**Background**

Walkers, sailors and gift buyers ask our shops for a traditional brass hand telescope: one that pulls out for use and closes to go into a coat pocket. It has to work as an instrument, with a proper upright view. It is used outdoors in dry weather, held in two hands, and is often stood on end on a table. It need not be watertight or fit a tripod.

**Goals**

- An upright image, magnified at least 15 times, through a clear front opening of at least 25 mm.
- A field of view of at least 1 degree.
- Sharp focus from 10 m to the horizon.
- Shielding from low sun that reaches at least 25 mm ahead of the front glass in use.
- Both outer glass faces covered in the pocket. The cover at the eye end must stay attached.

**Constraints**

- Closed: no longer than 175 mm and no more than 50 mm across, over everything that sticks out.
- Mass: no more than 400 g.
- Every sliding section moves with no more than 15 N, at any normal speed of hand. It stays where it is left, also when the telescope is stood upright.
- Every end stop of a sliding section bears a pull or push of 50 N.
- Fully open, the telescope takes 20 N sideways at the eye end without a permanent bend.
- Volume: 1,500 a year, made in batches.
- Cost: no more than 140 euros each for parts and labour, packed.

## Design

**What the pocket and the hand ask for**

The closed length of 175 mm and the magnification of 15 pull against each other, because a strong upright image needs a long light path. The 400 g limit is hard for brass. The worst loads come when the telescope is open: 50 N along it at a stop, and 20 N across the eye end on a lever of over 300 mm.

**Turning the image upright**

A concave eye lens gives an upright image with few parts. At 15 times, with a 28 mm opening and 271 mm between the lenses, its field is only about 28/(15 × 271) rad, or 0.4 degrees. The brief wants 1 degree, so I use a convex eyepiece and a pair of relay lenses.

The objective is a cemented doublet, 30 mm across with a focal length of 290 mm and a clear aperture of 28. The eyepiece has lenses of 30 and 20 mm focal length with a working spacing of 24.7 mm, which makes 30 × 20/(30 + 20 − 24.7) = 24 mm. Objective and eyepiece alone magnify 290/24 = 12 times. The relay enlarges about one and a half times more, so I expect about 19. The field stop is 7.8 mm across, seen through the 20 mm eye lens: 7.8/20/19 rad is 1.2 degrees.

The four small lenses are stock plano-convex singlets of 10 mm, which serves the cost. The doublet has to be made to order.

**Three draws**

This light path makes the open telescope about 460 mm long. Two draws of 136 mm each would close at about 188 mm, over the limit. Four would close at about 136 mm, but need another tube, collar and sliding joint, and mass is already the tightest target. Three draws of 101.5 mm each take the telescope from 155 to 459.5 mm.

The draws are 25, 20 and 15 mm across. Closed, the collar flanges and the eyecup stack on each other, and the innermost metal stays 2.7 mm from the objective.

All four small lenses travel in the small draw, so that draw also focuses. The horizon is sharp 18 mm short of its stop. The rest of the stroke reaches objects at 290²/18 mm plus 290, or 5 m.

**Keeping long tubes straight and still**

A slit, springy collar would grip without a liner, but the same fingers would have to carry the side load. I separate the two jobs. Each collar is a rigid brass sleeve with 23.6 mm of bore and 0.04 mm of play. A felt strip in a groove gives the friction.

Each joint can tilt 0.04/23.6 = 1.7 mrad. Over levers of about 320, 220 and 115 mm, the eye end hangs about 1.1 mm low.

The felt is 1 mm thick, 2 mm wide and squeezed by 0.15 mm. On the large draw it covers 157 mm². At about 0.225 MPa and a waxed friction of 0.24, that makes 8.5 N. The others come to about 7 and 5 N, above the telescope's own weight of 3.6 N.

Two diameters of overlap is the usual rule for slides. At the same open length, keeping to it on all three draws would add about 12 mm to the closed length and 18 g of collar sleeve. The barrel and the draws, each 12 mm longer, would add another 14 g. That makes 370 + 18 + 14 = 402 g, over the mass limit, so I accept less.

**Thin tubes with sound threads**

Inside threads need wall behind them, but the rest of the tube does not. Barrel and draws start as tube with a 1.3 mm wall, which leaves about 1 mm behind the M33, M23, M18 and M13 × 0.5 threads. The small draw is aluminium, the others and the barrel are C260. Behind their threads, the two larger draws are opened out to a wall of about 0.5 mm, and the barrel to 0.8 mm under the shade and 0.5 mm further back. That removes about 150 g.

All in brass, the telescope would still weigh about 452 g, or 52 g too much. So the objective cell and its ring, the erector and eyepiece tubes, the lens cells and the small draw are aluminium: about 121 g of brass becomes 38 g. They are anodised black, which also keeps stray light down inside the small draw.

With 20 N at the eye end, the middle draw sees 20 × 216 = 4,300 N mm on a section of 19.96 by 19 mm. That is 31 MPa, far below the yield of drawn brass. The aluminium small draw sees 20 × 115 = 2,300 N mm, or 13 MPa, which is low too.

**Stops that take a tug**

A soldered cup on the inner end of each larger draw forms a lip that meets its collar. Its floor is also a light baffle. On the small draw, the rim of the screwed-in erector tube does the same job. Its contact ring, 15.4 to 16.2 mm, is the smallest of the three: 50 N over 20 mm² is 2.5 MPa.

**Letting the air out**

The draws sweep about 99 cm³ and their collars fit closely, so a closed barrel would act as a pump. Four 1.5 mm holes in the barrel let the air through. They lie under the closed sunshade, and the shade's guide ring leaves them free at both ends of its travel.

For a single hole I estimate 0.6 N of extra force for a full stroke in 3 s, and 2.5 N if the shade is left half out with its ring over the hole. The large draw would then take about 11 N, and probably more than 15 N for a stroke in 1 s. So the holes stand in two pairs, 18 mm apart along the barrel, and the ring, 14 mm long, never covers both. With one pair free, a stroke in 1 s adds about 9 × 0.6/4 = 1.4 N.

**Covering both ends**

A fixed shade reaching 25 mm ahead of the glass would close at about 177 mm. So the shade slides 37.5 mm along the barrel on a felt-lined guide ring, between the objective cell and a sleeve on the barrel.

The front cap pushes on to the cell over soft felt. At the eye end a loose cap is ruled out, so a 0.3 mm phosphor bronze shutter swings 68 degrees under the eyecup's face. Its 6 mm blade covers the 5 mm eye aperture. It is bent to be its own friction spring.

**Making 1,500 a year**

Dies for drawing or heading do not pay at this number, and the cost target settles it:

- **Tubes:** cut from drawn tube, then bored, threaded and sized. The sunshade is skimmed outside.
- **Collars, rings, cells, baffles and lens tubes:** turned. The cells, the objective's ring and the lens tubes are aluminium 6061, the rest free-cutting C360. Bore, pilot and thread are cut in one chucking where they must run true.
- **Aluminium parts:** anodised black all over. The coat adds about 0.01 mm to a diameter, so the small draw is sized that much smaller beforehand. On a thread's pitch diameter it takes up about 0.02 mm, so the aluminium threads are cut that much freer.
- **Eyecup and rivet:** turned from C260, because the eyecup's bezel is spun over and the rivet's tail is peened.
- **Cap:** spun from 0.5 mm sheet, which asks for a 1.5 mm edge radius.
- **Eyecup face and shutter:** cut from sheet.
- **Grip:** leather 1.5 mm thick, scored flat and rolled round the barrel.

One lens cell serves all four small lenses. Lenses and the cord for the grip's edges are bought.

**Order of assembly**

1. Solder the sleeve and ferrule to the barrel, the baffles to the draws, and the beads and guide ring to the shade. Then finish the metal.
2. Glue on the grip, wind its cord bands, and glue in the felts.
3. Fit the stops and lenses into the erector and eyepiece tubes.
4. Slide each collar on to its draw from the end that lets it pass. The small collar goes on from the erector's end, so its felt never crosses the eyecup's thread. Then screw in the erector.
5. Rivet the shutter to the face, and spin the eyecup's bezel over it.
6. Screw the large, middle and small draws home in turn. Drop in the eyepiece and screw on the eyecup.
7. Push on the shade. Clamp the objective in its cell and screw the cell into the barrel, which traps the shade. Fit the cap and wax the draws.

**Check against the brief**

- Magnification of 15: about 19 by calculation; to be tested.
- Opening of 25 mm: met, 28 mm.
- Field of 1 degree: 1.2 by calculation; to be tested.
- Focus from 10 m: 5 m nominal, and 7.5 m with an objective 2% long; to be tested.
- Shade 25 mm ahead of the glass: met, 29.7 mm.
- Both ends covered: met. The eye shutter stays attached.
- Closed length of 175 mm: met, 155.7 mm over the rivet's stud.
- Width of 50 mm: met, 42 mm over the front bead.
- Mass of 400 g: met by calculation, about 370 g; to be weighed on a sample. The rigid collars and the walls behind the threads add to it, and the aluminium parts save 83 g.
- Sliding at 15 N or less, and staying put: an estimated 5 to 8.5 N for the draws and 12 N for the shade; to be tested. With one pair of air holes covered, the large draw takes about 8.5 + 1.4 = 9.9 N for a full stroke in 1 s, and felt 0.05 mm too thick makes it 8.5 × 0.20/0.15 + 1.4 = 12.7 N; to be tested with the shade half out. Felt as thick as that takes the shade to 12 × 0.20/0.15 = 16 N, which misses the target. Before release, the shade's felt and its groove must be made 1.5 mm wide instead of 2: that gives 12 × 1.5/2 = 9 N, and 9 × 0.20/0.15 = 12 N with thick felt. The model still has them 2 mm wide. Felt 0.05 mm too thin leaves the small draw 5.2 × 0.10/0.15 = 3.5 N. Stood on its eye end, the telescope loads that joint with all but the small draw's own 55 g or so, about 3.1 N, so it should still hold; to be tested with thin felt.
- Stops at 50 N: met by calculation, 2.5 MPa at the smallest draw contact and 1.1 MPa at the shade's, where the metals yield above 100 MPa. The solder of the smaller lip sees 50/(π × 20 × 2) = 0.4 MPa, and soft solder shears above 20 MPa.
- 20 N sideways: met by calculation, 31 MPa against a yield above 200 MPa for drawn C260.
- Cost of 140 euros: not costed, so open until parts, labour and packing are priced for 1,500 a year, the made-to-order doublet included; that has to precede release. Stock singlets, the shared lens cell and the absence of dies serve it.

Four trade-offs remain. The small draw is black and does not match the brass. The draws overlap by only 0.9, 1.2 and 1.6 diameters. The eye must come within about 3 mm of the face, which does not suit spectacles. Dust and water can get in.

design.py (build123d, millimetres) builds the pieces and their assembly, and ends with product, the parts list, where each made piece names the folder of its shop programs. Its other words: bodies: what moves as one, the first standing still; joins: how the copies of a body hold; joints: a tree, each at 0 in the pose drawn; holds_by: the pair that keeps a setting, or hand, or load; flexible: thin and springy; stops: copies that meet at the end of a range; order: each copy with the way it comes from, and how far; show: about six seconds of the product at work; in_place: wound, tied or threaded where it sits; yearly: how many are made in a year; spec: the ratings, loads, sizes and flows of such a product.

FILE: design.py
import math

from build123d import *


LENGTH = 155
BREAK = 0.2
KNURL_PITCH, KNURL_DEPTH = 0.8, 0.1
TRAVEL = 101.5  # each draw; 460 long when open
PITCH, LENS_PITCH = 0.5, 0.35  # ISO metric fine threads, chased in a bored core: of the joints, and of the rings that bear on glass
THREAD_L, THREAD_LEAD = 3.5, 0.4  # a male thread, and the chamfer that starts it
RELIEF_W, RELIEF_CUT, LENS_RELIEF_CUT = 1.3, 0.8, 0.5  # a thread's relief: its width, and its depth on the diameter at either pitch
MOUTH_L, MOUTH_PLAY = 1, 0.05  # a female thread starts in a plain counterbore, and runs as far past its mate
SEAT_RELIEF_W = 0.9  # between a thread and the lens seat behind it
TUBE_WALL = 1.3  # barrel and draws as drawn, which leaves 1 behind their threads
GAP = 0.1  # on the diameter: solder gaps and lens seats
RUN_PLAY = 0.04  # on the diameter, off the draw: H7/f7 in its collar, so that the open spyglass droops 1 mm
GUIDE_PLAY = 0.2  # on the diameter: the shade's guides, and the eyepiece in its draw
SEAM = 0.2  # butt seams of liners and grip
FELT_T, FELT_W = 1, 2  # liners of collars and guide ring: hard felt SAE F-1, 0.15 MPa at 10 %, sorted by thickness to 0.05
FELT_SQUEEZE = 0.15  # waxed, the draws slide at 8.5, 7 and 5.2 N and the shade at 12 N

# Objective cap and sunshade
SHADE_D, SHADE_REAR_D, SHADE_Z, SHADE_TOP = 39.2, 38.9, 11.5, 63
CAP_GAP = 0.3  # the cap seats on the objective cell, clear of the shade
CAP_EDGE_R = 1.5  # as tight as the sheet can be spun
SCRIBE_Z, SCRIBE_W, SCRIBE_DEPTH = 15, 0.5, 0.15
FRONT_BEAD_D, FRONT_BEAD_H, FRONT_BEAD_R, FRONT_BEAD_Z = 42, 3, 1.3, 25
REAR_BEAD_D, REAR_BEAD_H, REAR_BEAD_R = 40.8, 2.1, 0.7
GUIDE_D, GUIDE_T = 39.6, 2
SHADE_BORE, CAP_T, GUIDE_L, GUIDE_SEAT_L = 38, 0.5, 12, 4
LINER_T, LINER_W, LINER_Z, LINER_SQUEEZE = 3, 4, 4, 0.4  # soft felt SAE F-5, 0.04 MPa at 10 %: the cap comes off at 8 N or 0.15 N m

# Barrel and what is fixed on it
BARREL_D, BARREL_BORE, BARREL_THREAD, BARREL_Z, BARREL_TOP = 35, 33.4, 33, 13.5, 131.5
BARREL_REAR_D = 34.4  # the sleeve is soldered against the step
VENT_D, VENT_ZS = 1.5, (30, 48)  # two pairs of air holes under the shade, clear of the guide ring at both its stops, and too far apart for it to cover both
SLEEVE_D = 36.4
GRIP_Z, GRIP_T, GRIP_MARGIN = 77, 1.5, 3.7
DIAMONDS, DIAMOND_ROWS, DIAMOND_H = 12, 13, 2.9
SCORE_W, SCORE_DEPTH = 0.3, 0.25
CORD_D, CORD_PITCH, CORD_TURNS, BAND_D = 1.1, 1, 4, 39
FERRULE_D, FERRULE_Z, FERRULE_SHOULDER, FERRULE_TOP = 37, 121, 134.3, 139.2
LEDGE_D, LEDGE_H, COVE_R, FERRULE_NECK_D = 35.4, 0.4, 7, 29.2
FERRULE_THREAD = 28

# Draws, and the felt-lined collars that they slide in
LARGE_D, LARGE_BORE, LARGE_THREAD = 25, 24, 23
MIDDLE_D, MIDDLE_BORE, MIDDLE_THREAD = 20, 19, 18
SMALL_D, SMALL_THREAD = 15, 13
REAM_STOCK, REAM_SHORT = 0.5, 1  # the reamer takes so much on the diameter, and stops so far short of the drill
LARGE_FLANGE_D, MIDDLE_FLANGE_D, SMALL_FLANGE_D = 30.5, 27.2, 23.7
FLANGE_T, FLANGE_R, FLANGE_LOW_R = 1.6, 0.6, 0.3
COLLAR_L, COLLAR_WALL, PILOT_L = 22, 0.6, 2.6  # a plain pilot under the flange centres the collar
LIP_H, LIP_T, BAFFLE_T = 2, 0.8, 0.8
LARGE_BAFFLE_HOLE, MIDDLE_BAFFLE_HOLE = 21, 14

# Objective: a cemented achromat 30 mm, f 290 within 2 %, in its cell
OBJECTIVE_D, APERTURE, OBJECTIVE_SEAT_Z = 30, 28, 10
CROWN_R, CEMENT_R, FLINT_R, CROWN_T, FLINT_T = 153, -138, -562, 4, 2.5
NOSE_LEAD, LAND_Z, CELL_BORE, CELL_WEB_TOP, CELL_PILOT_L = 0.6, 10.5, 30.5, 11, 2
PIN_HOLE, PIN_DEPTH = 1.2, 2  # for the pin spanner that tightens the cell to 2 N m
RING_D, RING_H, RING_SLOT_W, RING_SLOT_H, RING_TAPPED_L = 31, 3, 1.5, 0.8, 4.4

# Erector and Huygens eyepiece of stock plano-convex lenses 10 mm, f 30 and f 20: an upright image, 19 x
LENS_D, LENS_EDGE, F30_R, F20_R = 10, 1.5, 15.51, 10.34
RELAY_SPACING, EYEPIECE_SPACING = 48, 26  # between the flat faces
INFINITY = 18  # how far the small draw is eased in to focus on the horizon; at its stop, 5 m is sharp
GLARE_STOP_AT, FIELD_STOP_AT = 12.7, 2.8  # shoulders, from the second relay lens and from the field lens
GLARE_HOLE = 3.4  # the objective's image here is 3.1 across
FIELD_HOLE, STOP_L, STOP_WALL, STOP_PRESS = 7.8, 2.4, 0.5, 0.05
STOP_BORE, STOP_WAY = 9.2, 9.4  # a stop's seat, and the free bore that leads to it past the lens seat
LENS_TUBE_BORE, WAIST_D, WAIST_MARGIN = 8.4, 10, 1.5
LENS_CELL_D, LENS_CELL_T, LENS_CELL_THREAD, LENS_CELL_BORE = 11.8, 0.8, 10.5, 8.8
LENS_DEPTH, LENS_CELL_GAP, LENS_TAPPED_L = 3, 0.3, 2.9  # a cell bears on its lens, clear of the tube's end
ERECTOR_RIM_T, EYEPIECE_RIM_D, EYEPIECE_RIM_T = 1.5, 14.3, 0.8

# Eyecup and shutter
NECK_D, NECK_H, FLARE_D, FLARE_STEP, FLARE_TOP_D, FLARE_R = 21.4, 5.2, 22, 0.3, 26.4, 5
RIM_D, RIM_T, RIM_TOP_R, RIM_LOW_R = 28.8, 1.8, 0.7, 0.5
FACE_HOLE, FACE_BEVEL_D, BEZEL_BORE, BEZEL_T = 10, 11, 25.2, 0.35
FACE_D, FACE_T, FACE_SEAT_D, STANDING_BEZEL = 26, 0.8, 26.2, 0.85
PIVOT_R, PIVOT_TURN = 7, -18
STUD_D, STUD_H = 2.1, 0.7  # the rivet's tail, as set
RIVET_D, RIVET_HOLE, RIVET_TAIL_L, RIVET_HEAD_D, RIVET_HEAD_T = 1.2, 1.3, 1.4, 3.6, 0.35
JOURNAL_D, END_PLAY, PIVOT_HOLE = 2, 0.05, 2.2  # the rivet is set against its shoulder, on which the shutter turns free
EYE_HOLE, CHAMBER_D, CHAMBER_H, EYECUP_FLOOR, RECESS_D = 5, 21.6, 0.9, 0.6, 12.7
EYECUP_RELIEF_D, EYE_THREAD_L = 15.2, 6.5
SHUTTER_T, BLADE_D, PIVOT_EYE_D, STEM_W, STEM_ROOT_R, BEND_R = 0.3, 6, 4.2, 2.8, 0.3, 0.6
KNEE_Y, KNEE_FREE = 2.4, 3.5  # bent so many degrees further than it sits, the blade presses on the chamber's floor with 1.4 N
TAB_W, TAB_H, TAB_ANGLE = 1.8, 1.7, 34  # it moves at about 1 N, and leaves room for a nail at either side of the face's hole
LUG_L, LUG_W = 4, 1.6  # the chamber's wall stops this lug when shut, and the blade when open

# Sizes that follow
CAP_BORE, CAP_H, NOSE_Z = SHADE_D - 2 * CAP_T, SHADE_Z - CAP_GAP, CAP_T
GUIDE_TOP = SHADE_TOP + GUIDE_T
SHADE_TRAVEL = SHADE_TOP - GUIDE_L - BARREL_Z
VENT_SINK_D, VENT_DEPTH = VENT_D + 2 * BREAK, 2 * TUBE_WALL
SPIGOT_L = RELIEF_W + THREAD_L
SOCKET_L = SPIGOT_L + MOUTH_L
NOSE_D = CAP_BORE - 2 * (LINER_T - LINER_SQUEEZE)
LAND_D = SHADE_BORE - GUIDE_PLAY
PIN_R = (NOSE_D + LAND_D) / 4
GRIP_D, GRIP_H = BARREL_REAR_D + 2 * GRIP_T, FERRULE_Z - GRIP_Z
BAND_H = CORD_D + (CORD_TURNS - 1) * CORD_PITCH
LARGE_TOP, MIDDLE_TOP, EYECUP_Z = (FERRULE_TOP + k * FLANGE_T for k in (1, 2, 3))
DRAW_L = FLANGE_T + COLLAR_L + TRAVEL + LIP_H
OPENED_L = DRAW_L - PILOT_L - SOCKET_L
LARGE_Z, MIDDLE_Z, SMALL_Z = LARGE_TOP - DRAW_L, MIDDLE_TOP - DRAW_L, MIDDLE_TOP - COLLAR_L - TRAVEL
SMALL_BORE = SMALL_D - 2 * TUBE_WALL
LENS_TUBE_D = SMALL_BORE - GUIDE_PLAY
EYECUP_H = LENGTH - EYECUP_Z
FACE_SEAT = EYECUP_H - FACE_T
CHAMBER_FLOOR = FACE_SEAT - CHAMBER_H
CEILING = CHAMBER_FLOOR - EYECUP_FLOOR
EYECUP_SHOULDER = CEILING - LENS_CELL_T - 2 * LENS_CELL_GAP
EYEPIECE_TOP = EYECUP_Z + EYECUP_SHOULDER
SMALL_L = EYEPIECE_TOP - EYEPIECE_RIM_T - SMALL_Z
ERECTOR_Z, ERECTOR_L = SMALL_Z - ERECTOR_RIM_T, RELAY_SPACING + 2 * LENS_DEPTH
ERECTOR_RIM_D = SMALL_D + 2 * LIP_T
KNEE_ANGLE = math.degrees(math.asin((CHAMBER_H - SHUTTER_T) / (PIVOT_R + BLADE_D / 2 - KNEE_Y)))
SWING = 2 * math.degrees(math.asin((CHAMBER_D - BLADE_D) / 4 / PIVOT_R))
LUG_ANGLE = math.degrees(math.acos(((CHAMBER_D - LUG_W)**2 / 4 - PIVOT_R**2 - LUG_L**2) / (2 * PIVOT_R * LUG_L)))
TAB_AT = Rotation(0, 0, -TAB_ANGLE) * Location((BEND_R + SHUTTER_T / 2, -PIVOT_R))  # where its bend starts; x points to the blade

# Draw that slides in it, thread, flange diameter
LARGE_COLLAR = (LARGE_D, FERRULE_THREAD, LARGE_FLANGE_D)
MIDDLE_COLLAR = (MIDDLE_D, LARGE_THREAD, MIDDLE_FLANGE_D)
SMALL_COLLAR = (SMALL_D, MIDDLE_THREAD, SMALL_FLANGE_D)


def sag(radius, d):
    """How far a lens face of that radius has fallen back at diameter d."""
    return radius - math.copysign(math.sqrt(radius**2 - d**2 / 4), radius)


def seat_depth(radius, d):
    """From a lens tube's end to a lens's seat, where its convex face bears on an edge of diameter d."""
    return LENS_DEPTH + LENS_EDGE + sag(radius, LENS_D) - sag(radius, d)


FIRST_SEAT, SECOND_SEAT = seat_depth(F30_R, LENS_TUBE_BORE), seat_depth(F30_R, STOP_WAY)
FIELD_SEAT, EYE_SEAT = seat_depth(F30_R, LENS_CELL_BORE), seat_depth(F20_R, LENS_TUBE_BORE)
EYEPIECE_L = FIELD_SEAT + EYEPIECE_SPACING + LENS_DEPTH
EYEPIECE_Z = EYEPIECE_TOP - EYEPIECE_L
GLARE_SHOULDER, FIELD_SHOULDER = ERECTOR_L - LENS_DEPTH - GLARE_STOP_AT, FIELD_SEAT + FIELD_STOP_AT
ERECTOR_WAIST = (ERECTOR_RIM_T + SPIGOT_L, GLARE_SHOULDER - WAIST_MARGIN)
EYEPIECE_WAIST = (FIELD_SHOULDER + WAIST_MARGIN, EYEPIECE_L - EYE_SEAT - WAIST_MARGIN)
CEMENT_Z = OBJECTIVE_SEAT_Z - sag(FLINT_R, APERTURE) - FLINT_T
RING_TOP = CEMENT_Z - CROWN_T + sag(CROWN_R, APERTURE)


def groove_d(tube_d):
    """The floor of the groove whose felt presses on that tube."""
    return tube_d + 2 * (FELT_T - FELT_SQUEEZE)


def boss(d, z0, z1, mode=Mode.ADD):
    with Locations((0, 0, (z0 + z1) / 2)):
        Cylinder(d / 2, abs(z1 - z0), mode=mode)


def bore(d, z0, z1):
    boss(d, z0, z1, Mode.SUBTRACT)


def waist(z0, z1):
    """Lightens a lens tube between two heights."""
    bore(LENS_TUBE_D, z0, z1)
    boss(WAIST_D, z0, z1)


def spigot(part, thread, z, way=1):
    """A male thread that stands on a shoulder at z, with its relief."""
    boss(thread - RELIEF_CUT, z, z + way * RELIEF_W)
    boss(thread, z + way * RELIEF_W, z + way * SPIGOT_L)
    chamfer(rims(part, (thread, z + way * SPIGOT_L)), THREAD_LEAD)


def mouth(thread, end, way, pilot=0):
    """A female thread for a spigot, behind a counterbore that leads it in; way points into the piece."""
    bore(thread + MOUTH_PLAY, end, end + way * (pilot + MOUTH_L))
    bore(thread, end, end + way * (pilot + SOCKET_L))


def knurl(d, z, width):
    """Fine straight teeth round a rim."""
    teeth = round(math.pi * d / KNURL_PITCH)
    with Locations((0, 0, z)), PolarLocations(d / 2, teeth, start_angle=180 / teeth):
        Box(KNURL_DEPTH * 2, KNURL_PITCH / 3, width, mode=Mode.SUBTRACT)


def lens_seat(end, way, depth):
    """Thread and seat for a 10 mm lens in a tube's end; way points into the tube."""
    bore(LENS_D + GAP, end, end + way * depth)
    bore(LENS_CELL_THREAD, end, end + way * (LENS_TAPPED_L + SEAT_RELIEF_W))


def stop_seat(shoulder, way, end):
    """A stop's seat on its shoulder and the free bore from there to the tube's end; way points to that end."""
    bore(STOP_BORE, shoulder, end)
    bore(STOP_WAY, shoulder + way * STOP_L, end)


def rims(part, *places):
    """The round edges at (diameter, z)."""
    circles = part.edges().filter_by(GeomType.CIRCLE)
    return [e for e in circles for d, z in places if abs(2 * e.radius - d) + (e.arc_center - Vector(0, 0, z)).length < 1e-4]


def make_objective_cap():
    with BuildPart() as cap:
        boss(SHADE_D, 0, CAP_H)
        bore(CAP_BORE, CAP_T, CAP_H)
        fillet(rims(cap, (SHADE_D, 0)), CAP_EDGE_R)
        fillet(rims(cap, (CAP_BORE, CAP_T)), CAP_EDGE_R - CAP_T)
    return cap.part


def liner(d, thick, wide):
    """A strip of felt round a bore, at its free thickness."""
    with BuildPart() as strip:
        boss(d, 0, wide)
        bore(d - 2 * thick, 0, wide)
        Box(SEAM, d, wide, align=(Align.CENTER, Align.MIN, Align.MIN), mode=Mode.SUBTRACT)
    return strip.part


def make_cap_liner():
    return liner(CAP_BORE, LINER_T, LINER_W)


def make_shade_liner():
    return liner(groove_d(BARREL_D), FELT_T, FELT_W)


def make_large_liner():
    return liner(groove_d(LARGE_D - RUN_PLAY), FELT_T, FELT_W)


def make_middle_liner():
    return liner(groove_d(MIDDLE_D - RUN_PLAY), FELT_T, FELT_W)


def make_small_liner():
    return liner(groove_d(SMALL_D - RUN_PLAY), FELT_T, FELT_W)


def make_sunshade():
    """Drawn tube, skimmed to a step for its front bead. Heights are from the cap's bottom."""
    with BuildPart() as shade:
        boss(SHADE_D, SHADE_Z, FRONT_BEAD_Z)
        boss(SHADE_REAR_D, FRONT_BEAD_Z, SHADE_TOP)
        bore(SHADE_D, SCRIBE_Z - SCRIBE_W / 2, SCRIBE_Z + SCRIBE_W / 2)
        boss(SHADE_D - 2 * SCRIBE_DEPTH, SHADE_Z, FRONT_BEAD_Z)
        bore(SHADE_BORE, SHADE_Z, SHADE_TOP)
        chamfer(rims(shade, (SHADE_D, SHADE_Z)), BREAK)
    return shade.part


def bead(d, height, edge_r, knurled=False):
    """A ring that is soldered round the shade."""
    with BuildPart() as ring:
        boss(d, 0, height)
        fillet(rims(ring, (d, 0), (d, height)), edge_r)
        bore(SHADE_REAR_D + GAP, 0, height)
        if knurled:
            knurl(d, height / 2, height)
    return ring.part


def make_front_bead():
    return bead(FRONT_BEAD_D, FRONT_BEAD_H, FRONT_BEAD_R)


def make_rear_bead():
    return bead(REAR_BEAD_D, REAR_BEAD_H, REAR_BEAD_R, knurled=True)


def flange(part, d, thick):
    boss(d, 0, thick)
    fillet(rims(part, (d, thick)), FLANGE_R)
    fillet(rims(part, (d, 0)), FLANGE_LOW_R)


def make_guide_ring():
    """Flange on z = 0, soldered into the shade; its felt keeps the brass off the barrel's finish."""
    inside = BARREL_D + GUIDE_PLAY
    with BuildPart() as ring:
        flange(ring, GUIDE_D, GUIDE_T)
        boss(SHADE_BORE - GAP, -GUIDE_SEAT_L, 0)
        boss(inside + 2 * COLLAR_WALL, -GUIDE_L, 0)
        bore(inside, -GUIDE_L, GUIDE_T)
        bore(groove_d(BARREL_D), -FELT_W, 0)
        chamfer(rims(ring, (SHADE_BORE - GAP, -GUIDE_SEAT_L), (inside, GUIDE_T)), BREAK)
    return ring.part


def collar(draw_d, thread, flange_d):
    """A rigid sleeve that carries its draw over its whole length. Flange on z = 0; under it the pilot, with the felt inside, then the thread."""
    with BuildPart() as sleeve:
        flange(sleeve, flange_d, FLANGE_T)
        boss(thread, -PILOT_L, 0)
        spigot(sleeve, thread, -PILOT_L, -1)
        boss(draw_d + 2 * COLLAR_WALL, -COLLAR_L, 0)
        bore(draw_d, -COLLAR_L, FLANGE_T)
        bore(groove_d(draw_d - RUN_PLAY), -FELT_W, 0)
        chamfer(rims(sleeve, (draw_d, -COLLAR_L), (draw_d, FLANGE_T)), BREAK)
        knurl(flange_d, FLANGE_T / 2, FLANGE_T)
    return sleeve.part


def make_large_collar():
    return collar(*LARGE_COLLAR)


def make_middle_collar():
    return collar(*MIDDLE_COLLAR)


def make_small_collar():
    return collar(*SMALL_COLLAR)


def make_barrel():
    """Drawn tube, opened out behind the objective cell's thread. The draws breathe through its air holes, countersunk for the shade's felt."""
    step, length = GUIDE_TOP - BARREL_Z, BARREL_TOP - BARREL_Z
    with BuildPart() as barrel:
        boss(BARREL_D, 0, step)
        boss(BARREL_REAR_D, step, length)
        bore(BARREL_BORE, SOCKET_L, length)
        mouth(BARREL_THREAD, 0, 1)
        chamfer(rims(barrel, (BARREL_D, 0), (BARREL_REAR_D, length)), BREAK)
        with Locations(*[Plane((0, way * BARREL_D / 2, z - BARREL_Z), z_dir=(0, way, 0)) for z in VENT_ZS for way in (1, -1)]):
            CounterSinkHole(VENT_D / 2, VENT_SINK_D / 2, VENT_DEPTH, counter_sink_angle=90)
    return barrel.part


def draw(d, inside, thread):
    """Drawn tube, opened out behind its thread, so that only the thread has the full wall."""
    with BuildPart() as tube:
        boss(d - RUN_PLAY, 0, DRAW_L)
        bore(inside - REAM_STOCK, 0, OPENED_L)
        bore(inside, 0, OPENED_L - REAM_SHORT)
        mouth(thread, DRAW_L, -1, PILOT_L)
        chamfer(rims(tube, (d - RUN_PLAY, 0), (d - RUN_PLAY, DRAW_L)), BREAK)
    return tube.part


def make_large_draw():
    return draw(LARGE_D, LARGE_BORE, LARGE_THREAD)


def make_middle_draw():
    return draw(MIDDLE_D, MIDDLE_BORE, MIDDLE_THREAD)


def make_small_draw():
    """Threaded inside for the erector, and outside for the eyecup."""
    with BuildPart() as tube:
        boss(SMALL_D - RUN_PLAY, 0, SMALL_L)
        bore(SMALL_BORE, 0, SMALL_L)
        mouth(SMALL_THREAD, 0, 1)
        chamfer(rims(tube, (SMALL_D - RUN_PLAY, 0), (SMALL_BORE, SMALL_L)), BREAK)
        chamfer(rims(tube, (SMALL_D - RUN_PLAY, SMALL_L)), THREAD_LEAD)
    return tube.part


def baffle(draw_d, hole):
    """A cup over a draw's inner end at z = 0: light stop, and the lip that meets the collar. It runs clear of the next tube's black bore."""
    with BuildPart() as cup:
        boss(draw_d + 2 * LIP_T, -BAFFLE_T, LIP_H)
        bore(draw_d - RUN_PLAY + GAP, 0, LIP_H)
        bore(hole, -BAFFLE_T, 0)
        chamfer(rims(cup, (draw_d + 2 * LIP_T, -BAFFLE_T)), BREAK)
    return cup.part


def make_large_baffle():
    return baffle(LARGE_D, LARGE_BAFFLE_HOLE)

def make_middle_baffle():
    return baffle(MIDDLE_D, MIDDLE_BAFFLE_HOLE)


def make_barrel_sleeve():
    with BuildPart() as sleeve:
        boss(SLEEVE_D, 0, GRIP_Z - GUIDE_TOP)
        bore(BARREL_REAR_D + GAP, 0, GRIP_Z - GUIDE_TOP)
    return sleeve.part


def make_ferrule():
    """Heights are from the cap's bottom."""
    ledge = FERRULE_SHOULDER + LEDGE_H
    with BuildPart() as ferrule:
        with BuildSketch(Plane.XZ):
            with BuildLine():
                Polyline((FERRULE_NECK_D / 2, FERRULE_TOP), (0, FERRULE_TOP), (0, FERRULE_Z), (FERRULE_D / 2, FERRULE_Z),
                         (FERRULE_D / 2, FERRULE_SHOULDER), (LEDGE_D / 2 + LEDGE_H, FERRULE_SHOULDER), (LEDGE_D / 2, ledge))
                RadiusArc((LEDGE_D / 2, ledge), (FERRULE_NECK_D / 2, FERRULE_TOP), COVE_R)
            make_face()
        revolve(axis=Axis.Z)
        bore(BARREL_REAR_D + GAP, FERRULE_Z, BARREL_TOP)
        mouth(FERRULE_THREAD, FERRULE_TOP, -1, PILOT_L)
        chamfer(rims(ferrule, (FERRULE_D, FERRULE_SHOULDER)), BREAK)
    return ferrule.part

def make_grip():
    """Leather, scored both ways into diamonds between plain margins; its seam is at the back."""
    floor_d, wide = GRIP_D - 2 * SCORE_DEPTH, GRIP_D * math.sin(math.pi / DIAMONDS)
    with BuildSketch() as diamond:
        Polygon((wide / 2, 0), (0, DIAMOND_H / 2), (-wide / 2, 0), (0, -DIAMOND_H / 2), align=None)
        offset(amount=-SCORE_W / 2, kind=Kind.INTERSECTION)
    with BuildPart() as two_columns:
        for odd in (0, 1):
            with BuildSketch(Plane.YZ.rotated((0, 0, odd * 180 / DIAMONDS))):
                with Locations((0, GRIP_H / 2)), GridLocations(0, DIAMOND_H, 1, DIAMOND_ROWS + odd):
                    add(diamond.sketch)
            extrude(amount=GRIP_D)
        boss(GRIP_D, GRIP_MARGIN, GRIP_H - GRIP_MARGIN, Mode.INTERSECT)
        bore(floor_d - SCORE_DEPTH, 0, GRIP_H)
    with BuildPart() as grip:
        with BuildSketch():  # the round floor of the scores, as one flat to a column
            RegularPolygon(floor_d / 2, 2 * DIAMONDS, major_radius=False, rotation=90 / DIAMONDS)
        extrude(amount=GRIP_H)
        boss(GRIP_D, 0, GRIP_MARGIN)
        boss(GRIP_D, GRIP_H - GRIP_MARGIN, GRIP_H)
        bore(BARREL_REAR_D, 0, GRIP_H)
        with PolarLocations(0, DIAMONDS):
            add(two_columns.part)
        Box(SEAM, GRIP_D, GRIP_H, align=(Align.CENTER, Align.MIN, Align.MIN), mode=Mode.SUBTRACT)
    return grip.part


def make_grip_band():
    """Close turns of cord over the grip's edge."""
    with BuildPart() as band:
        with BuildSketch(Plane.XZ):
            with Locations(((BAND_D - CORD_D) / 2, BAND_H / 2)), GridLocations(0, CORD_PITCH, 1, CORD_TURNS):
                Circle(CORD_D / 2)
        revolve(axis=Axis.Z)
    return band.part


def make_objective_cell():
    """Heights are from the cap's bottom. The nose takes the cap; the land guides the shade and stops its guide ring."""
    top = BARREL_Z + SPIGOT_L + CELL_PILOT_L
    with BuildPart() as cell:
        boss(NOSE_D, NOSE_Z, LAND_Z)
        boss(LAND_D, LAND_Z, BARREL_Z)
        spigot(cell, BARREL_THREAD, BARREL_Z)
        boss(BARREL_THREAD - RELIEF_CUT, BARREL_Z, top)  # a plain pilot goes ahead of the thread
        bore(RING_D, NOSE_Z, NOSE_Z + RING_TAPPED_L + SEAT_RELIEF_W)
        bore(OBJECTIVE_D + GAP, NOSE_Z, OBJECTIVE_SEAT_Z)  # seat for a 30 mm lens
        bore(APERTURE, OBJECTIVE_SEAT_Z, CELL_WEB_TOP)
        bore(CELL_BORE, CELL_WEB_TOP, top)
        chamfer(rims(cell, (NOSE_D, NOSE_Z)), NOSE_LEAD)
        chamfer(rims(cell, (LAND_D, LAND_Z), (BARREL_THREAD - RELIEF_CUT, top)), BREAK)
        with Locations((0, 0, LAND_Z)), PolarLocations(PIN_R, 2, start_angle=90):
            Cylinder(PIN_HOLE / 2, 2 * PIN_DEPTH, mode=Mode.SUBTRACT)
    return cell.part


def make_objective_ring():
    with BuildPart() as ring:
        boss(RING_D, 0, RING_H)
        bore(APERTURE, 0, RING_H)
        chamfer(rims(ring, (RING_D, 0), (RING_D, RING_H)), BREAK)
        Box(RING_SLOT_W, 2 * RING_D, 2 * RING_SLOT_H, mode=Mode.SUBTRACT)  # for a lens spanner
    return ring.part


def lens(d, thick, r_low, r_top):
    """Lower vertex on z = 0. A radius above 0 is centred above its face; None is flat."""
    with BuildPart() as glass:
        with BuildSketch(Plane.XZ):
            with BuildLine():
                low, top = [TangentArc((0, z), (d / 2, z + sag(r, d)), tangent=(1, 0)) if r else Line((0, z), (d / 2, z))
                            for z, r in ((0, r_low), (thick, r_top))]
                Line(low @ 0, top @ 0)
                Line(low @ 1, top @ 1)
            make_face()
        revolve(axis=Axis.Z)
    return glass.part


def make_crown_lens():
    return lens(OBJECTIVE_D, CROWN_T, CROWN_R, CEMENT_R)


def make_flint_lens():
    return lens(OBJECTIVE_D, FLINT_T, CEMENT_R, FLINT_R)


def make_small_lens(radius):
    return lens(LENS_D, LENS_EDGE + sag(radius, LENS_D), None, -radius)


def make_erector_tube():
    """Its knurled rim is the small draw's lip."""
    with BuildPart() as erector:
        boss(ERECTOR_RIM_D, 0, ERECTOR_RIM_T)
        spigot(erector, SMALL_THREAD, ERECTOR_RIM_T)
        boss(LENS_TUBE_D, 0, ERECTOR_L)
        waist(*ERECTOR_WAIST)
        bore(LENS_TUBE_BORE, 0, ERECTOR_L)
        stop_seat(GLARE_SHOULDER, 1, ERECTOR_L)
        lens_seat(0, 1, FIRST_SEAT)
        lens_seat(ERECTOR_L, -1, SECOND_SEAT)
        chamfer(rims(erector, (ERECTOR_RIM_D, 0)), BREAK)
        knurl(ERECTOR_RIM_D, ERECTOR_RIM_T / 2, ERECTOR_RIM_T)
    return erector.part


def make_eyepiece_tube():
    """Its rim lies between the small draw's end and the eyecup."""
    rim = EYEPIECE_L - EYEPIECE_RIM_T
    with BuildPart() as eyepiece:
        boss(LENS_TUBE_D, 0, EYEPIECE_L)
        waist(*EYEPIECE_WAIST)
        boss(EYEPIECE_RIM_D, rim, EYEPIECE_L)
        bore(LENS_TUBE_BORE, 0, EYEPIECE_L)
        stop_seat(FIELD_SHOULDER, -1, 0)
        lens_seat(0, 1, FIELD_SEAT)
        lens_seat(EYEPIECE_L, -1, EYE_SEAT)
        chamfer(rims(eyepiece, (LENS_TUBE_D, 0)), BREAK)
    return eyepiece.part


def make_lens_cell():
    """It bears on its lens at z = 0."""
    rim = LENS_DEPTH + LENS_CELL_GAP
    with BuildPart() as cell:
        boss(LENS_CELL_THREAD, 0, rim - RELIEF_W)
        boss(LENS_CELL_THREAD - LENS_RELIEF_CUT, rim - RELIEF_W, rim)
        boss(LENS_CELL_D, rim, rim + LENS_CELL_T)
        bore(LENS_CELL_BORE, 0, rim + LENS_CELL_T)
        chamfer(rims(cell, (LENS_CELL_THREAD, 0)), BREAK)
        knurl(LENS_CELL_D, rim + LENS_CELL_T / 2, LENS_CELL_T)
    return cell.part


def stop(hole):
    """A cup that is pressed in, floor first, to a shoulder; its knurl gives, in place of its thin wall."""
    with BuildPart() as cup:
        boss(STOP_BORE + STOP_PRESS, 0, STOP_L)
        bore(STOP_BORE - 2 * STOP_WALL, STOP_WALL, STOP_L)
        bore(hole, 0, STOP_WALL)
        chamfer(rims(cup, (STOP_BORE + STOP_PRESS, 0)), BREAK)
        knurl(STOP_BORE + STOP_PRESS, STOP_L / 2, STOP_L)
    return cup.part


def make_glare_stop():
    return stop(GLARE_HOLE)


def make_field_stop():
    return stop(FIELD_HOLE)


def make_eyecup(spun=True):
    """A thin bezel stands up from the level of the face's top, and is spun down flat on it."""
    under_rim = EYECUP_H - RIM_T
    with BuildPart() as cup:
        with BuildSketch(Plane.XZ):
            with BuildLine():
                Polyline((FLARE_TOP_D / 2, under_rim), (RIM_D / 2, under_rim), (RIM_D / 2, EYECUP_H), (0, EYECUP_H), (0, 0),
                         (NECK_D / 2, 0), (NECK_D / 2, NECK_H), (FLARE_D / 2, NECK_H + FLARE_STEP))
                RadiusArc((FLARE_D / 2, NECK_H + FLARE_STEP), (FLARE_TOP_D / 2, under_rim), FLARE_R)
            make_face()
        revolve(axis=Axis.Z)
        fillet(rims(cup, (RIM_D, EYECUP_H)), RIM_TOP_R)
        fillet(rims(cup, (RIM_D, under_rim)), RIM_LOW_R)
        chamfer(rims(cup, (NECK_D, 0)), BREAK)
        bore(SMALL_D + MOUTH_PLAY, 0, MOUTH_L)
        bore(SMALL_D, 0, EYECUP_SHOULDER)
        bore(EYECUP_RELIEF_D, EYECUP_SHOULDER - RELIEF_W, EYECUP_SHOULDER)
        bore(RECESS_D, EYECUP_SHOULDER, CEILING)
        bore(EYE_HOLE, CEILING, CHAMBER_FLOOR)
        bore(CHAMBER_D, CHAMBER_FLOOR, FACE_SEAT)
        bore(FACE_SEAT_D, FACE_SEAT, EYECUP_H)
        bezel_d, bezel_top = FACE_SEAT_D + 2 * BEZEL_T, EYECUP_H + (BEZEL_T if spun else STANDING_BEZEL)
        boss(bezel_d, EYECUP_H, bezel_top)
        bore(BEZEL_BORE if spun else FACE_SEAT_D, EYECUP_H, bezel_top)
        if spun:
            fillet(rims(cup, (bezel_d, bezel_top)), BREAK)
        knurl(RIM_D, EYECUP_H - RIM_T / 2, RIM_T)
    return cup.part


def make_eyecup_face():
    with BuildPart() as face:
        boss(FACE_D, 0, FACE_T)
        with Locations((0, 0, FACE_T)):
            CounterSinkHole(FACE_HOLE / 2, FACE_BEVEL_D / 2, counter_sink_angle=90)
        with Locations((0, PIVOT_R)):
            Hole(RIVET_HOLE / 2)
    return face.part


def shutter_outline(tab_l):
    """The shutter in the flat, pivot at the origin, with so much of its tab."""
    with BuildSketch() as flat:
        Circle(PIVOT_EYE_D / 2)
        with Locations((0, -PIVOT_R)):
            Circle(BLADE_D / 2)
        Rectangle(STEM_W, PIVOT_R, align=(Align.CENTER, Align.MAX))
        fillet([v for v in flat.vertices() if -PIVOT_R < v.Y < 0], STEM_ROOT_R)
        with Locations(Rotation(0, 0, LUG_ANGLE) * Location((0, LUG_L / 2))):
            SlotCenterToCenter(LUG_L, LUG_W, rotation=90)
        with Locations(TAB_AT * Location((-tab_l, 0))):
            Rectangle(tab_l + BLADE_D / 2, TAB_W, align=(Align.MIN, Align.CENTER))
        Circle(PIVOT_HOLE / 2, mode=Mode.SUBTRACT)
    return flat.sketch


def make_shutter():
    """Its own friction spring: the eye lies under the face at z = 0, and the blade slopes from a knee down to the chamber's floor."""
    with BuildPart() as flat:
        extrude(shutter_outline(0), -SHUTTER_T)
        with BuildSketch(Plane(TAB_AT * Plane.XZ.location)), Locations((0, BEND_R)):
            Circle(BEND_R + SHUTTER_T)
            Circle(BEND_R, mode=Mode.SUBTRACT)
            Rectangle(TAB_H, TAB_H, align=Align.MAX, mode=Mode.INTERSECT)
            with Locations((-BEND_R, 0)):
                Rectangle(SHUTTER_T, TAB_H - BEND_R, align=(Align.MAX, Align.MIN))
        extrude(amount=TAB_W / 2, both=True)
        fillet(flat.edges().group_by(Axis.Z)[-1].sort_by(SortBy.LENGTH)[:2], STEM_ROOT_R)
    knee = Axis((0, -KNEE_Y, -SHUTTER_T - BEND_R), (1, 0, 0))
    blade, eye = flat.part.split(Plane.XZ.offset(KNEE_Y), Keep.BOTH)
    with BuildPart() as shutter:
        add(eye)
        revolve(eye.faces().sort_by(Axis.Y)[0], knee, KNEE_ANGLE)
        add(blade.rotate(knee, KNEE_ANGLE))
    return shutter.part


def make_rivet(peened=True):
    """A shoulder rivet. Its shoulder bears under the face at z = 0, and its tail is the stud on the face."""
    journal = SHUTTER_T + END_PLAY
    with BuildPart() as rivet:
        boss(RIVET_HEAD_D, -journal - RIVET_HEAD_T, -journal)
        boss(JOURNAL_D, -journal, 0)
        if peened:
            boss(RIVET_HOLE, 0, FACE_T)
            with BuildSketch(Plane.XZ.shift_origin((0, 0, FACE_T))):
                with BuildLine():
                    TangentArc((0, STUD_H), (STUD_D / 2, 0), tangent=(1, 0))
                    Polyline((STUD_D / 2, 0), (0, 0), (0, STUD_H))
                make_face()
            revolve(axis=Axis.Z)
        else:
            boss(RIVET_D, 0, FACE_T + RIVET_TAIL_L)
    return rivet.part


def up(z):
    return Location((0, 0, z))


def down(z):
    return Location((0, 0, z), (180, 0, 0))


EYECUP_AT = Location((0, 0, EYECUP_Z), PIVOT_TURN)
PIVOT_AT = EYECUP_AT * Location((0, PIVOT_R, FACE_SEAT))
FIRST_RELAY_Z, SECOND_RELAY_Z = ERECTOR_Z + LENS_DEPTH, ERECTOR_Z + ERECTOR_L - LENS_DEPTH
EYE_LENS_Z = EYEPIECE_TOP - LENS_DEPTH

if __name__ == "__main__":
    band, cell, f30 = make_grip_band(), make_lens_cell(), make_small_lens(F30_R)
    assembly = Compound(children=[
        up(BARREL_Z) * make_barrel(),  # Barrel-1
        up(0) * make_ferrule(),  # Ferrule-1
        up(GUIDE_TOP) * make_barrel_sleeve(),  # Barrel sleeve-1
        up(GRIP_Z) * make_grip(),  # Grip-1
        *[up(z) * band for z in (GRIP_Z, FERRULE_Z - BAND_H)],  # Grip band
        up(0) * make_objective_cell(),  # Objective cell-1
        up(CEMENT_Z - CROWN_T) * make_crown_lens(),  # Crown lens-1
        up(CEMENT_Z) * make_flint_lens(),  # Flint lens-1
        up(RING_TOP - RING_H) * make_objective_ring(),  # Objective ring-1
        up(0) * make_sunshade(),  # Sunshade-1
        up(FRONT_BEAD_Z) * make_front_bead(),  # Front bead-1
        up(SHADE_TOP - REAR_BEAD_H) * make_rear_bead(),  # Rear bead-1
        up(SHADE_TOP) * make_guide_ring(),  # Guide ring-1
        up(SHADE_TOP - FELT_W) * make_shade_liner(),  # Shade liner-1
        up(0) * make_objective_cap(),  # Objective cap-1
        up(LINER_Z) * make_cap_liner(),  # Cap liner-1
        up(FERRULE_TOP) * make_large_collar(),  # Large collar-1
        up(FERRULE_TOP - FELT_W) * make_large_liner(),  # Large liner-1
        up(LARGE_Z) * make_large_draw(),  # Large draw-1
        up(LARGE_Z) * make_large_baffle(),  # Large baffle-1
        up(LARGE_TOP) * make_middle_collar(),  # Middle collar-1
        up(LARGE_TOP - FELT_W) * make_middle_liner(),  # Middle liner-1
        up(MIDDLE_Z) * make_middle_draw(),  # Middle draw-1
        up(MIDDLE_Z) * make_middle_baffle(),  # Middle baffle-1
        up(MIDDLE_TOP) * make_small_collar(),  # Small collar-1
        up(MIDDLE_TOP - FELT_W) * make_small_liner(),  # Small liner-1
        up(SMALL_Z) * make_small_draw(),  # Small draw-1
        up(ERECTOR_Z) * make_erector_tube(),  # Erector tube-1
        up(ERECTOR_Z + GLARE_SHOULDER) * make_glare_stop(),  # Glare stop-1
        *[place * f30 for place in (up(FIRST_RELAY_Z), down(SECOND_RELAY_Z))],  # Relay lens
        up(EYEPIECE_Z) * make_eyepiece_tube(),  # Eyepiece tube-1
        down(EYEPIECE_Z + FIELD_SHOULDER) * make_field_stop(),  # Field stop-1
        down(EYEPIECE_Z + FIELD_SEAT) * f30,  # Field lens-1
        down(EYE_LENS_Z) * make_small_lens(F20_R),  # Eye lens-1
        *[place * cell for place in (down(FIRST_RELAY_Z), up(SECOND_RELAY_Z), down(EYEPIECE_Z + LENS_DEPTH), up(EYE_LENS_Z))],  # Lens cell
        EYECUP_AT * make_eyecup(),  # Eyecup-1
        EYECUP_AT * up(FACE_SEAT) * make_eyecup_face(),  # Eyecup face-1
        PIVOT_AT * make_shutter(),  # Shutter-1
        PIVOT_AT * make_rivet(),  # Rivet-1
    ])


def male(d, z0, z1, pitch=PITCH):
    return {"male": True, "d": d, "pitch": pitch, "from": [0, 0, z0], "to": [0, 0, z1]}


def female(d, z0, z1, pitch=PITCH):
    return {**male(d, z0, z1, pitch), "male": False}


def made(name, material, finish, *threads, **words):
    return {name: {"folder": name.lower().replace(" ", "_"), "material": material, "finish": finish, "threads": list(threads), **words}}


def glass(name, sold_as):
    return {name: {"bought": sold_as, "material": "glass", "finish": "clear glass"}}


def spigot_thread(d, z, way=1):
    return male(d, z + way * SPIGOT_L, z + way * RELIEF_W)


def mouth_thread(d, end, way, pilot=0):
    return female(d, end + way * (pilot + MOUTH_L), end + way * (pilot + SOCKET_L))

def cell_threads(length):
    return female(LENS_CELL_THREAD, 0, LENS_TAPPED_L, LENS_PITCH), female(LENS_CELL_THREAD, length, length - LENS_TAPPED_L, LENS_PITCH)


def put(way, travel, *copies):
    return {"put": list(copies), "from": [0, 0, way], "travel": travel}


def slide(name, on, way, travel, holds_by, **words):
    """A tube that slides and turns freely, while the spyglass is in the hand."""
    return {"name": name, "type": "turn-slide", "on": on, "moves": name, "at": [0, 0, 0], "axis": [0, 0, way],
            "range": {"slide": [0, travel]}, "holds_by": holds_by, "lifted": True, **words}


def end_stop(joint, at, *between):
    return {"joint": joint + ".slide", "at": at, "between": list(between)}


TURNED, DRAWN = "brass C360", "brass C260"
LIGHT, ANODISED = "aluminium 6061", "black anodised aluminium"  # where brass would make the spyglass too heavy
BRONZED, BRIGHT, BLACK, FELT = "#54422a brass", "#8c7038 brass", "blackened brass", "black felt"
ACHROMAT = "achromatic doublet 30 mm, f 290 mm, cemented"  # one unit, made to order: a stock diameter with a longer focus
F30, F20 = (f"singlet lens {LENS_D} mm, plano-convex, f {f} mm, glass" for f in (30, 20))
LINERS = {"Cap": "Objective cap", "Shade": "Guide ring", "Large": "Large collar", "Middle": "Middle collar", "Small": "Small collar"}
CAP_LIFT, FOCUS_TWIST = 45, 45
DRAWS = [f"{size} draw.slide" for size in ("large", "middle", "small")]

product = {
    "name": "Three-draw brass pocket spyglass",
    "yearly": 1500,

    "pieces": {
        **made("Barrel", DRAWN, BRONZED, mouth_thread(BARREL_THREAD, 0, 1), inside=BLACK),
        **made("Ferrule", TURNED, BRONZED, female(FERRULE_THREAD, FERRULE_TOP - PILOT_L - MOUTH_L, BARREL_TOP)),
        **made("Barrel sleeve", TURNED, BRONZED),
        **made("Grip", "leather", "#3a2b24 leather"),
        "Grip band": {"bought": "waxed linen cord 1.1 mm", "material": "cord", "finish": "#80592f fabric", "flexible": True},
        **made("Objective cell", LIGHT, ANODISED, female(RING_D, NOSE_Z, NOSE_Z + RING_TAPPED_L, LENS_PITCH), spigot_thread(BARREL_THREAD, BARREL_Z)),
        **glass("Crown lens", ACHROMAT),
        **glass("Flint lens", ACHROMAT),
        **made("Objective ring", LIGHT, ANODISED, male(RING_D, RING_H, 0, LENS_PITCH)),
        **made("Sunshade", DRAWN, BRONZED),
        **made("Front bead", TURNED, BRONZED),
        **made("Rear bead", TURNED, BRONZED),
        **made("Guide ring", TURNED, BRIGHT),
        **made("Shade liner", "felt", FELT),
        **made("Objective cap", DRAWN, BRONZED),
        **made("Cap liner", "felt", FELT),
        **made("Large collar", TURNED, BRIGHT, spigot_thread(FERRULE_THREAD, -PILOT_L, -1)),
        **made("Large liner", "felt", FELT),
        **made("Large draw", DRAWN, BRIGHT, mouth_thread(LARGE_THREAD, DRAW_L, -1, PILOT_L), inside=BLACK),
        **made("Large baffle", TURNED, BLACK),
        **made("Middle collar", TURNED, BRIGHT, spigot_thread(LARGE_THREAD, -PILOT_L, -1)),
        **made("Middle liner", "felt", FELT),
        **made("Middle draw", DRAWN, BRIGHT, mouth_thread(MIDDLE_THREAD, DRAW_L, -1, PILOT_L), inside=BLACK),
        **made("Middle baffle", TURNED, BLACK),
        **made("Small collar", TURNED, BRIGHT, spigot_thread(MIDDLE_THREAD, -PILOT_L, -1)),
        **made("Small liner", "felt", FELT),
        **made("Small draw", LIGHT, ANODISED, mouth_thread(SMALL_THREAD, 0, 1), male(SMALL_D, SMALL_L, SMALL_L - EYE_THREAD_L)),
        **made("Erector tube", LIGHT, ANODISED, *cell_threads(ERECTOR_L), spigot_thread(SMALL_THREAD, ERECTOR_RIM_T)),
        **made("Glare stop", TURNED, BLACK),
        **glass("Relay lens", F30),
        **made("Eyepiece tube", LIGHT, ANODISED, *cell_threads(EYEPIECE_L)),
        **made("Field stop", TURNED, BLACK),
        **glass("Field lens", F30),
        **glass("Eye lens", F20),
        **made("Lens cell", LIGHT, ANODISED, male(LENS_CELL_THREAD, 0, LENS_DEPTH + LENS_CELL_GAP - RELIEF_W, LENS_PITCH)),
        **made("Eyecup", DRAWN, BRONZED, female(SMALL_D, MOUTH_L, EYECUP_SHOULDER - RELIEF_W), set=True),
        **made("Eyecup face", DRAWN, BLACK),
        **made("Shutter", "phosphor bronze", "#54422a bronze"),
        **made("Rivet", DRAWN, BRONZED, set=True),
    },
    "bodies": {
        "barrel": ["Barrel-1"],
        "cap": ["Objective cap-1", "Cap liner-1"],
        "shade": ["Sunshade-1", "Front bead-1", "Rear bead-1", "Guide ring-1", "Shade liner-1"],
        "large draw": ["Large draw-1", "Large baffle-1", "Middle collar-1", "Middle liner-1"],
        "middle draw": ["Middle draw-1", "Middle baffle-1", "Small collar-1", "Small liner-1"],
        "small draw": ["Small draw-1", "Erector tube-1", "Glare stop-1", "Relay lens-1", "Relay lens-2", "Eyepiece tube-1", "Field stop-1",
                       "Field lens-1", "Eye lens-1", *[f"Lens cell-{k}" for k in (1, 2, 3, 4)], "Eyecup-1", "Eyecup face-1", "Rivet-1"],
        "shutter": ["Shutter-1"],
    },
    "joins": [  # all solder is soft solder
        ["Ferrule-1", "Barrel-1", "solder"],
        ["Barrel sleeve-1", "Barrel-1", "solder"],
        *[[ring, "Sunshade-1", "solder"] for ring in ("Front bead-1", "Rear bead-1", "Guide ring-1")],
        ["Large baffle-1", "Large draw-1", "solder"],
        ["Middle baffle-1", "Middle draw-1", "solder"],
        ["Rivet-1", "Eyecup face-1", "stake"],
        ["Grip-1", "Barrel-1", "glue"],
        ["Grip band-1", "Grip-1", "tie"],
        ["Grip band-2", "Grip-1", "tie"],
        *[[f"{name} liner-1", f"{holder}-1", "glue"] for name, holder in LINERS.items()],
        ["Glare stop-1", "Erector tube-1", "press"],
        ["Field stop-1", "Eyepiece tube-1", "press"],
        ["Eyecup-1", "Eyecup face-1", "stake"],  # the bezel is spun over all round
        # Collars, objective cell, erector and eyecup are screwed tight on to shoulders, and come off for cleaning.
        # The other threads bear on glass: each is locked with a spot of shellac
        ["Objective ring-1", "Objective cell-1", "glue"],
        *[[f"Lens cell-{k}", "Erector tube-1" if k < 3 else "Eyepiece tube-1", "glue"] for k in (1, 2, 3, 4)],
    ],
    "joints": [
        slide("cap", "barrel", -1, CAP_LIFT, ["Cap liner-1", "Objective cell-1"], comes_out=True),
        slide("shade", "barrel", -1, SHADE_TRAVEL, ["Shade liner-1", "Barrel-1"], after={"cap.slide": CAP_LIFT}),
        slide("large draw", "barrel", 1, TRAVEL, ["Large liner-1", "Large draw-1"]),
        slide("middle draw", "large draw", 1, TRAVEL, ["Middle liner-1", "Middle draw-1"]),
        slide("small draw", "middle draw", 1, TRAVEL, ["Small liner-1", "Small draw-1"]),
        {"name": "shutter", "type": "hinge", "on": "small draw", "moves": "shutter", "at": list(PIVOT_AT.position), "axis": [0, 0, 1],
         "range": [0, SWING], "holds_by": ["Shutter-1", "Eyecup-1"]},
    ],
    "stops": [
        end_stop("cap", 0, "Objective cap-1", "Objective cell-1"),
        end_stop("shade", 0, "Guide ring-1", "Barrel sleeve-1"),
        end_stop("shade", SHADE_TRAVEL, "Guide ring-1", "Objective cell-1"),
        end_stop("large draw", 0, "Middle collar-1", "Large collar-1"),
        end_stop("large draw", TRAVEL, "Large baffle-1", "Large collar-1"),
        end_stop("middle draw", 0, "Small collar-1", "Middle collar-1"),
        end_stop("middle draw", TRAVEL, "Middle baffle-1", "Middle collar-1"),
        end_stop("small draw", 0, "Eyecup-1", "Small collar-1"),
        end_stop("small draw", TRAVEL, "Erector tube-1", "Small collar-1"),
        *[{"joint": "shutter", "at": angle, "between": ["Shutter-1", "Eyecup-1"]} for angle in (0, SWING)],
    ],
    "order": [  # threaded pieces are screwed home, not pushed
        *[{"group": f"{size.lower()} collar", "steps": [{"put": [f"{size} collar-1"]}, put(1, 6, f"{size} liner-1")]} for size in ("Large", "Middle", "Small")],
        {"group": "large draw", "steps": [{"put": ["Large draw-1"]}, put(-1, 5, "Large baffle-1"), put(1, 30, "@large collar")]},
        {"group": "middle draw", "steps": [{"put": ["Middle draw-1"]}, put(-1, 5, "Middle baffle-1"), put(1, 30, "@middle collar")]},
        {"group": "erector", "steps": [{"put": ["Erector tube-1"]}, put(1, 20, "Glare stop-1"), put(-1, 10, "Relay lens-1"), put(-1, 6, "Lens cell-1"),
                                       put(1, 10, "Relay lens-2"), put(1, 6, "Lens cell-2")]},
        # The small collar goes on from the erector's end, so that its felt never crosses the eyecup's thread.
        {"group": "small draw", "steps": [{"put": ["Small draw-1"]}, put(-1, 130, "@small collar"), put(-1, 60, "@erector")]},
        {"group": "eyepiece", "steps": [{"put": ["Eyepiece tube-1"]}, put(-1, 10, "Field stop-1"), put(-1, 10, "Field lens-1"), put(-1, 6, "Lens cell-3"),
                                        put(1, 10, "Eye lens-1"), put(1, 6, "Lens cell-4")]},
        {"group": "shutter", "steps": [{"put": ["Shutter-1"]}, put(1, 5, "Eyecup face-1"), put(-1, 5, "Rivet-1")]},
        {"group": "eyecup", "steps": [{"put": ["@shutter"]}, put(-1, 10, "Eyecup-1")]},
        {"group": "shade", "steps": [{"put": ["Sunshade-1"]}, put(1, 45, "Front bead-1"), put(1, 5, "Rear bead-1"), put(1, 20, "Guide ring-1"),
                                     put(1, 6, "Shade liner-1")]},
        {"group": "objective", "steps": [{"put": ["Objective cell-1"]}, put(-1, 15, "Flint lens-1", "Crown lens-1"), put(-1, 8, "Objective ring-1")]},
        {"group": "cap", "steps": [{"put": ["Objective cap-1"]}, put(1, 15, "Cap liner-1")]},
        {"put": ["Barrel-1"]},
        put(1, 70, "Barrel sleeve-1"),
        put(1, 20, "Ferrule-1"),
        {"put": ["Grip-1"], "in_place": "wound"},  # a sheet wrapped once round the barrel
        {"put": ["Grip band-1", "Grip band-2"], "in_place": "wound"},
        put(1, 135, "@large draw"),
        put(1, 135, "@middle draw"),
        put(1, 135, "@small draw"),
        put(1, 40, "@eyepiece"),
        put(1, 15, "@eyecup"),
        put(-1, 60, "@shade"),
        put(-1, 25, "@objective"),
        put(-1, 15, "@cap"),
    ],
    "show": [
        {"move": {"shutter": SWING}, "seconds": 0.7},
        {"move": dict.fromkeys(DRAWS, TRAVEL), "seconds": 2},
        {"move": {"cap.slide": CAP_LIFT}, "seconds": 0.7},
        {"move": {"shade.slide": SHADE_TRAVEL}, "seconds": 0.8},
        {"move": {"small draw.slide": TRAVEL - INFINITY, "small draw.turn": FOCUS_TWIST}, "seconds": 0.8},
        {"move": dict.fromkeys([*DRAWS, "small draw.turn", "shade.slide"], 0), "seconds": 1.2},
        {"move": {"cap.slide": 0, "shutter": 0}, "seconds": 0.6},
    ],
    "spec": {"size": [FRONT_BEAD_D, FRONT_BEAD_D, LENGTH], "grams": 370,
             "loads": [{"joint": name, "newtons": 50} for name in DRAWS]},
}
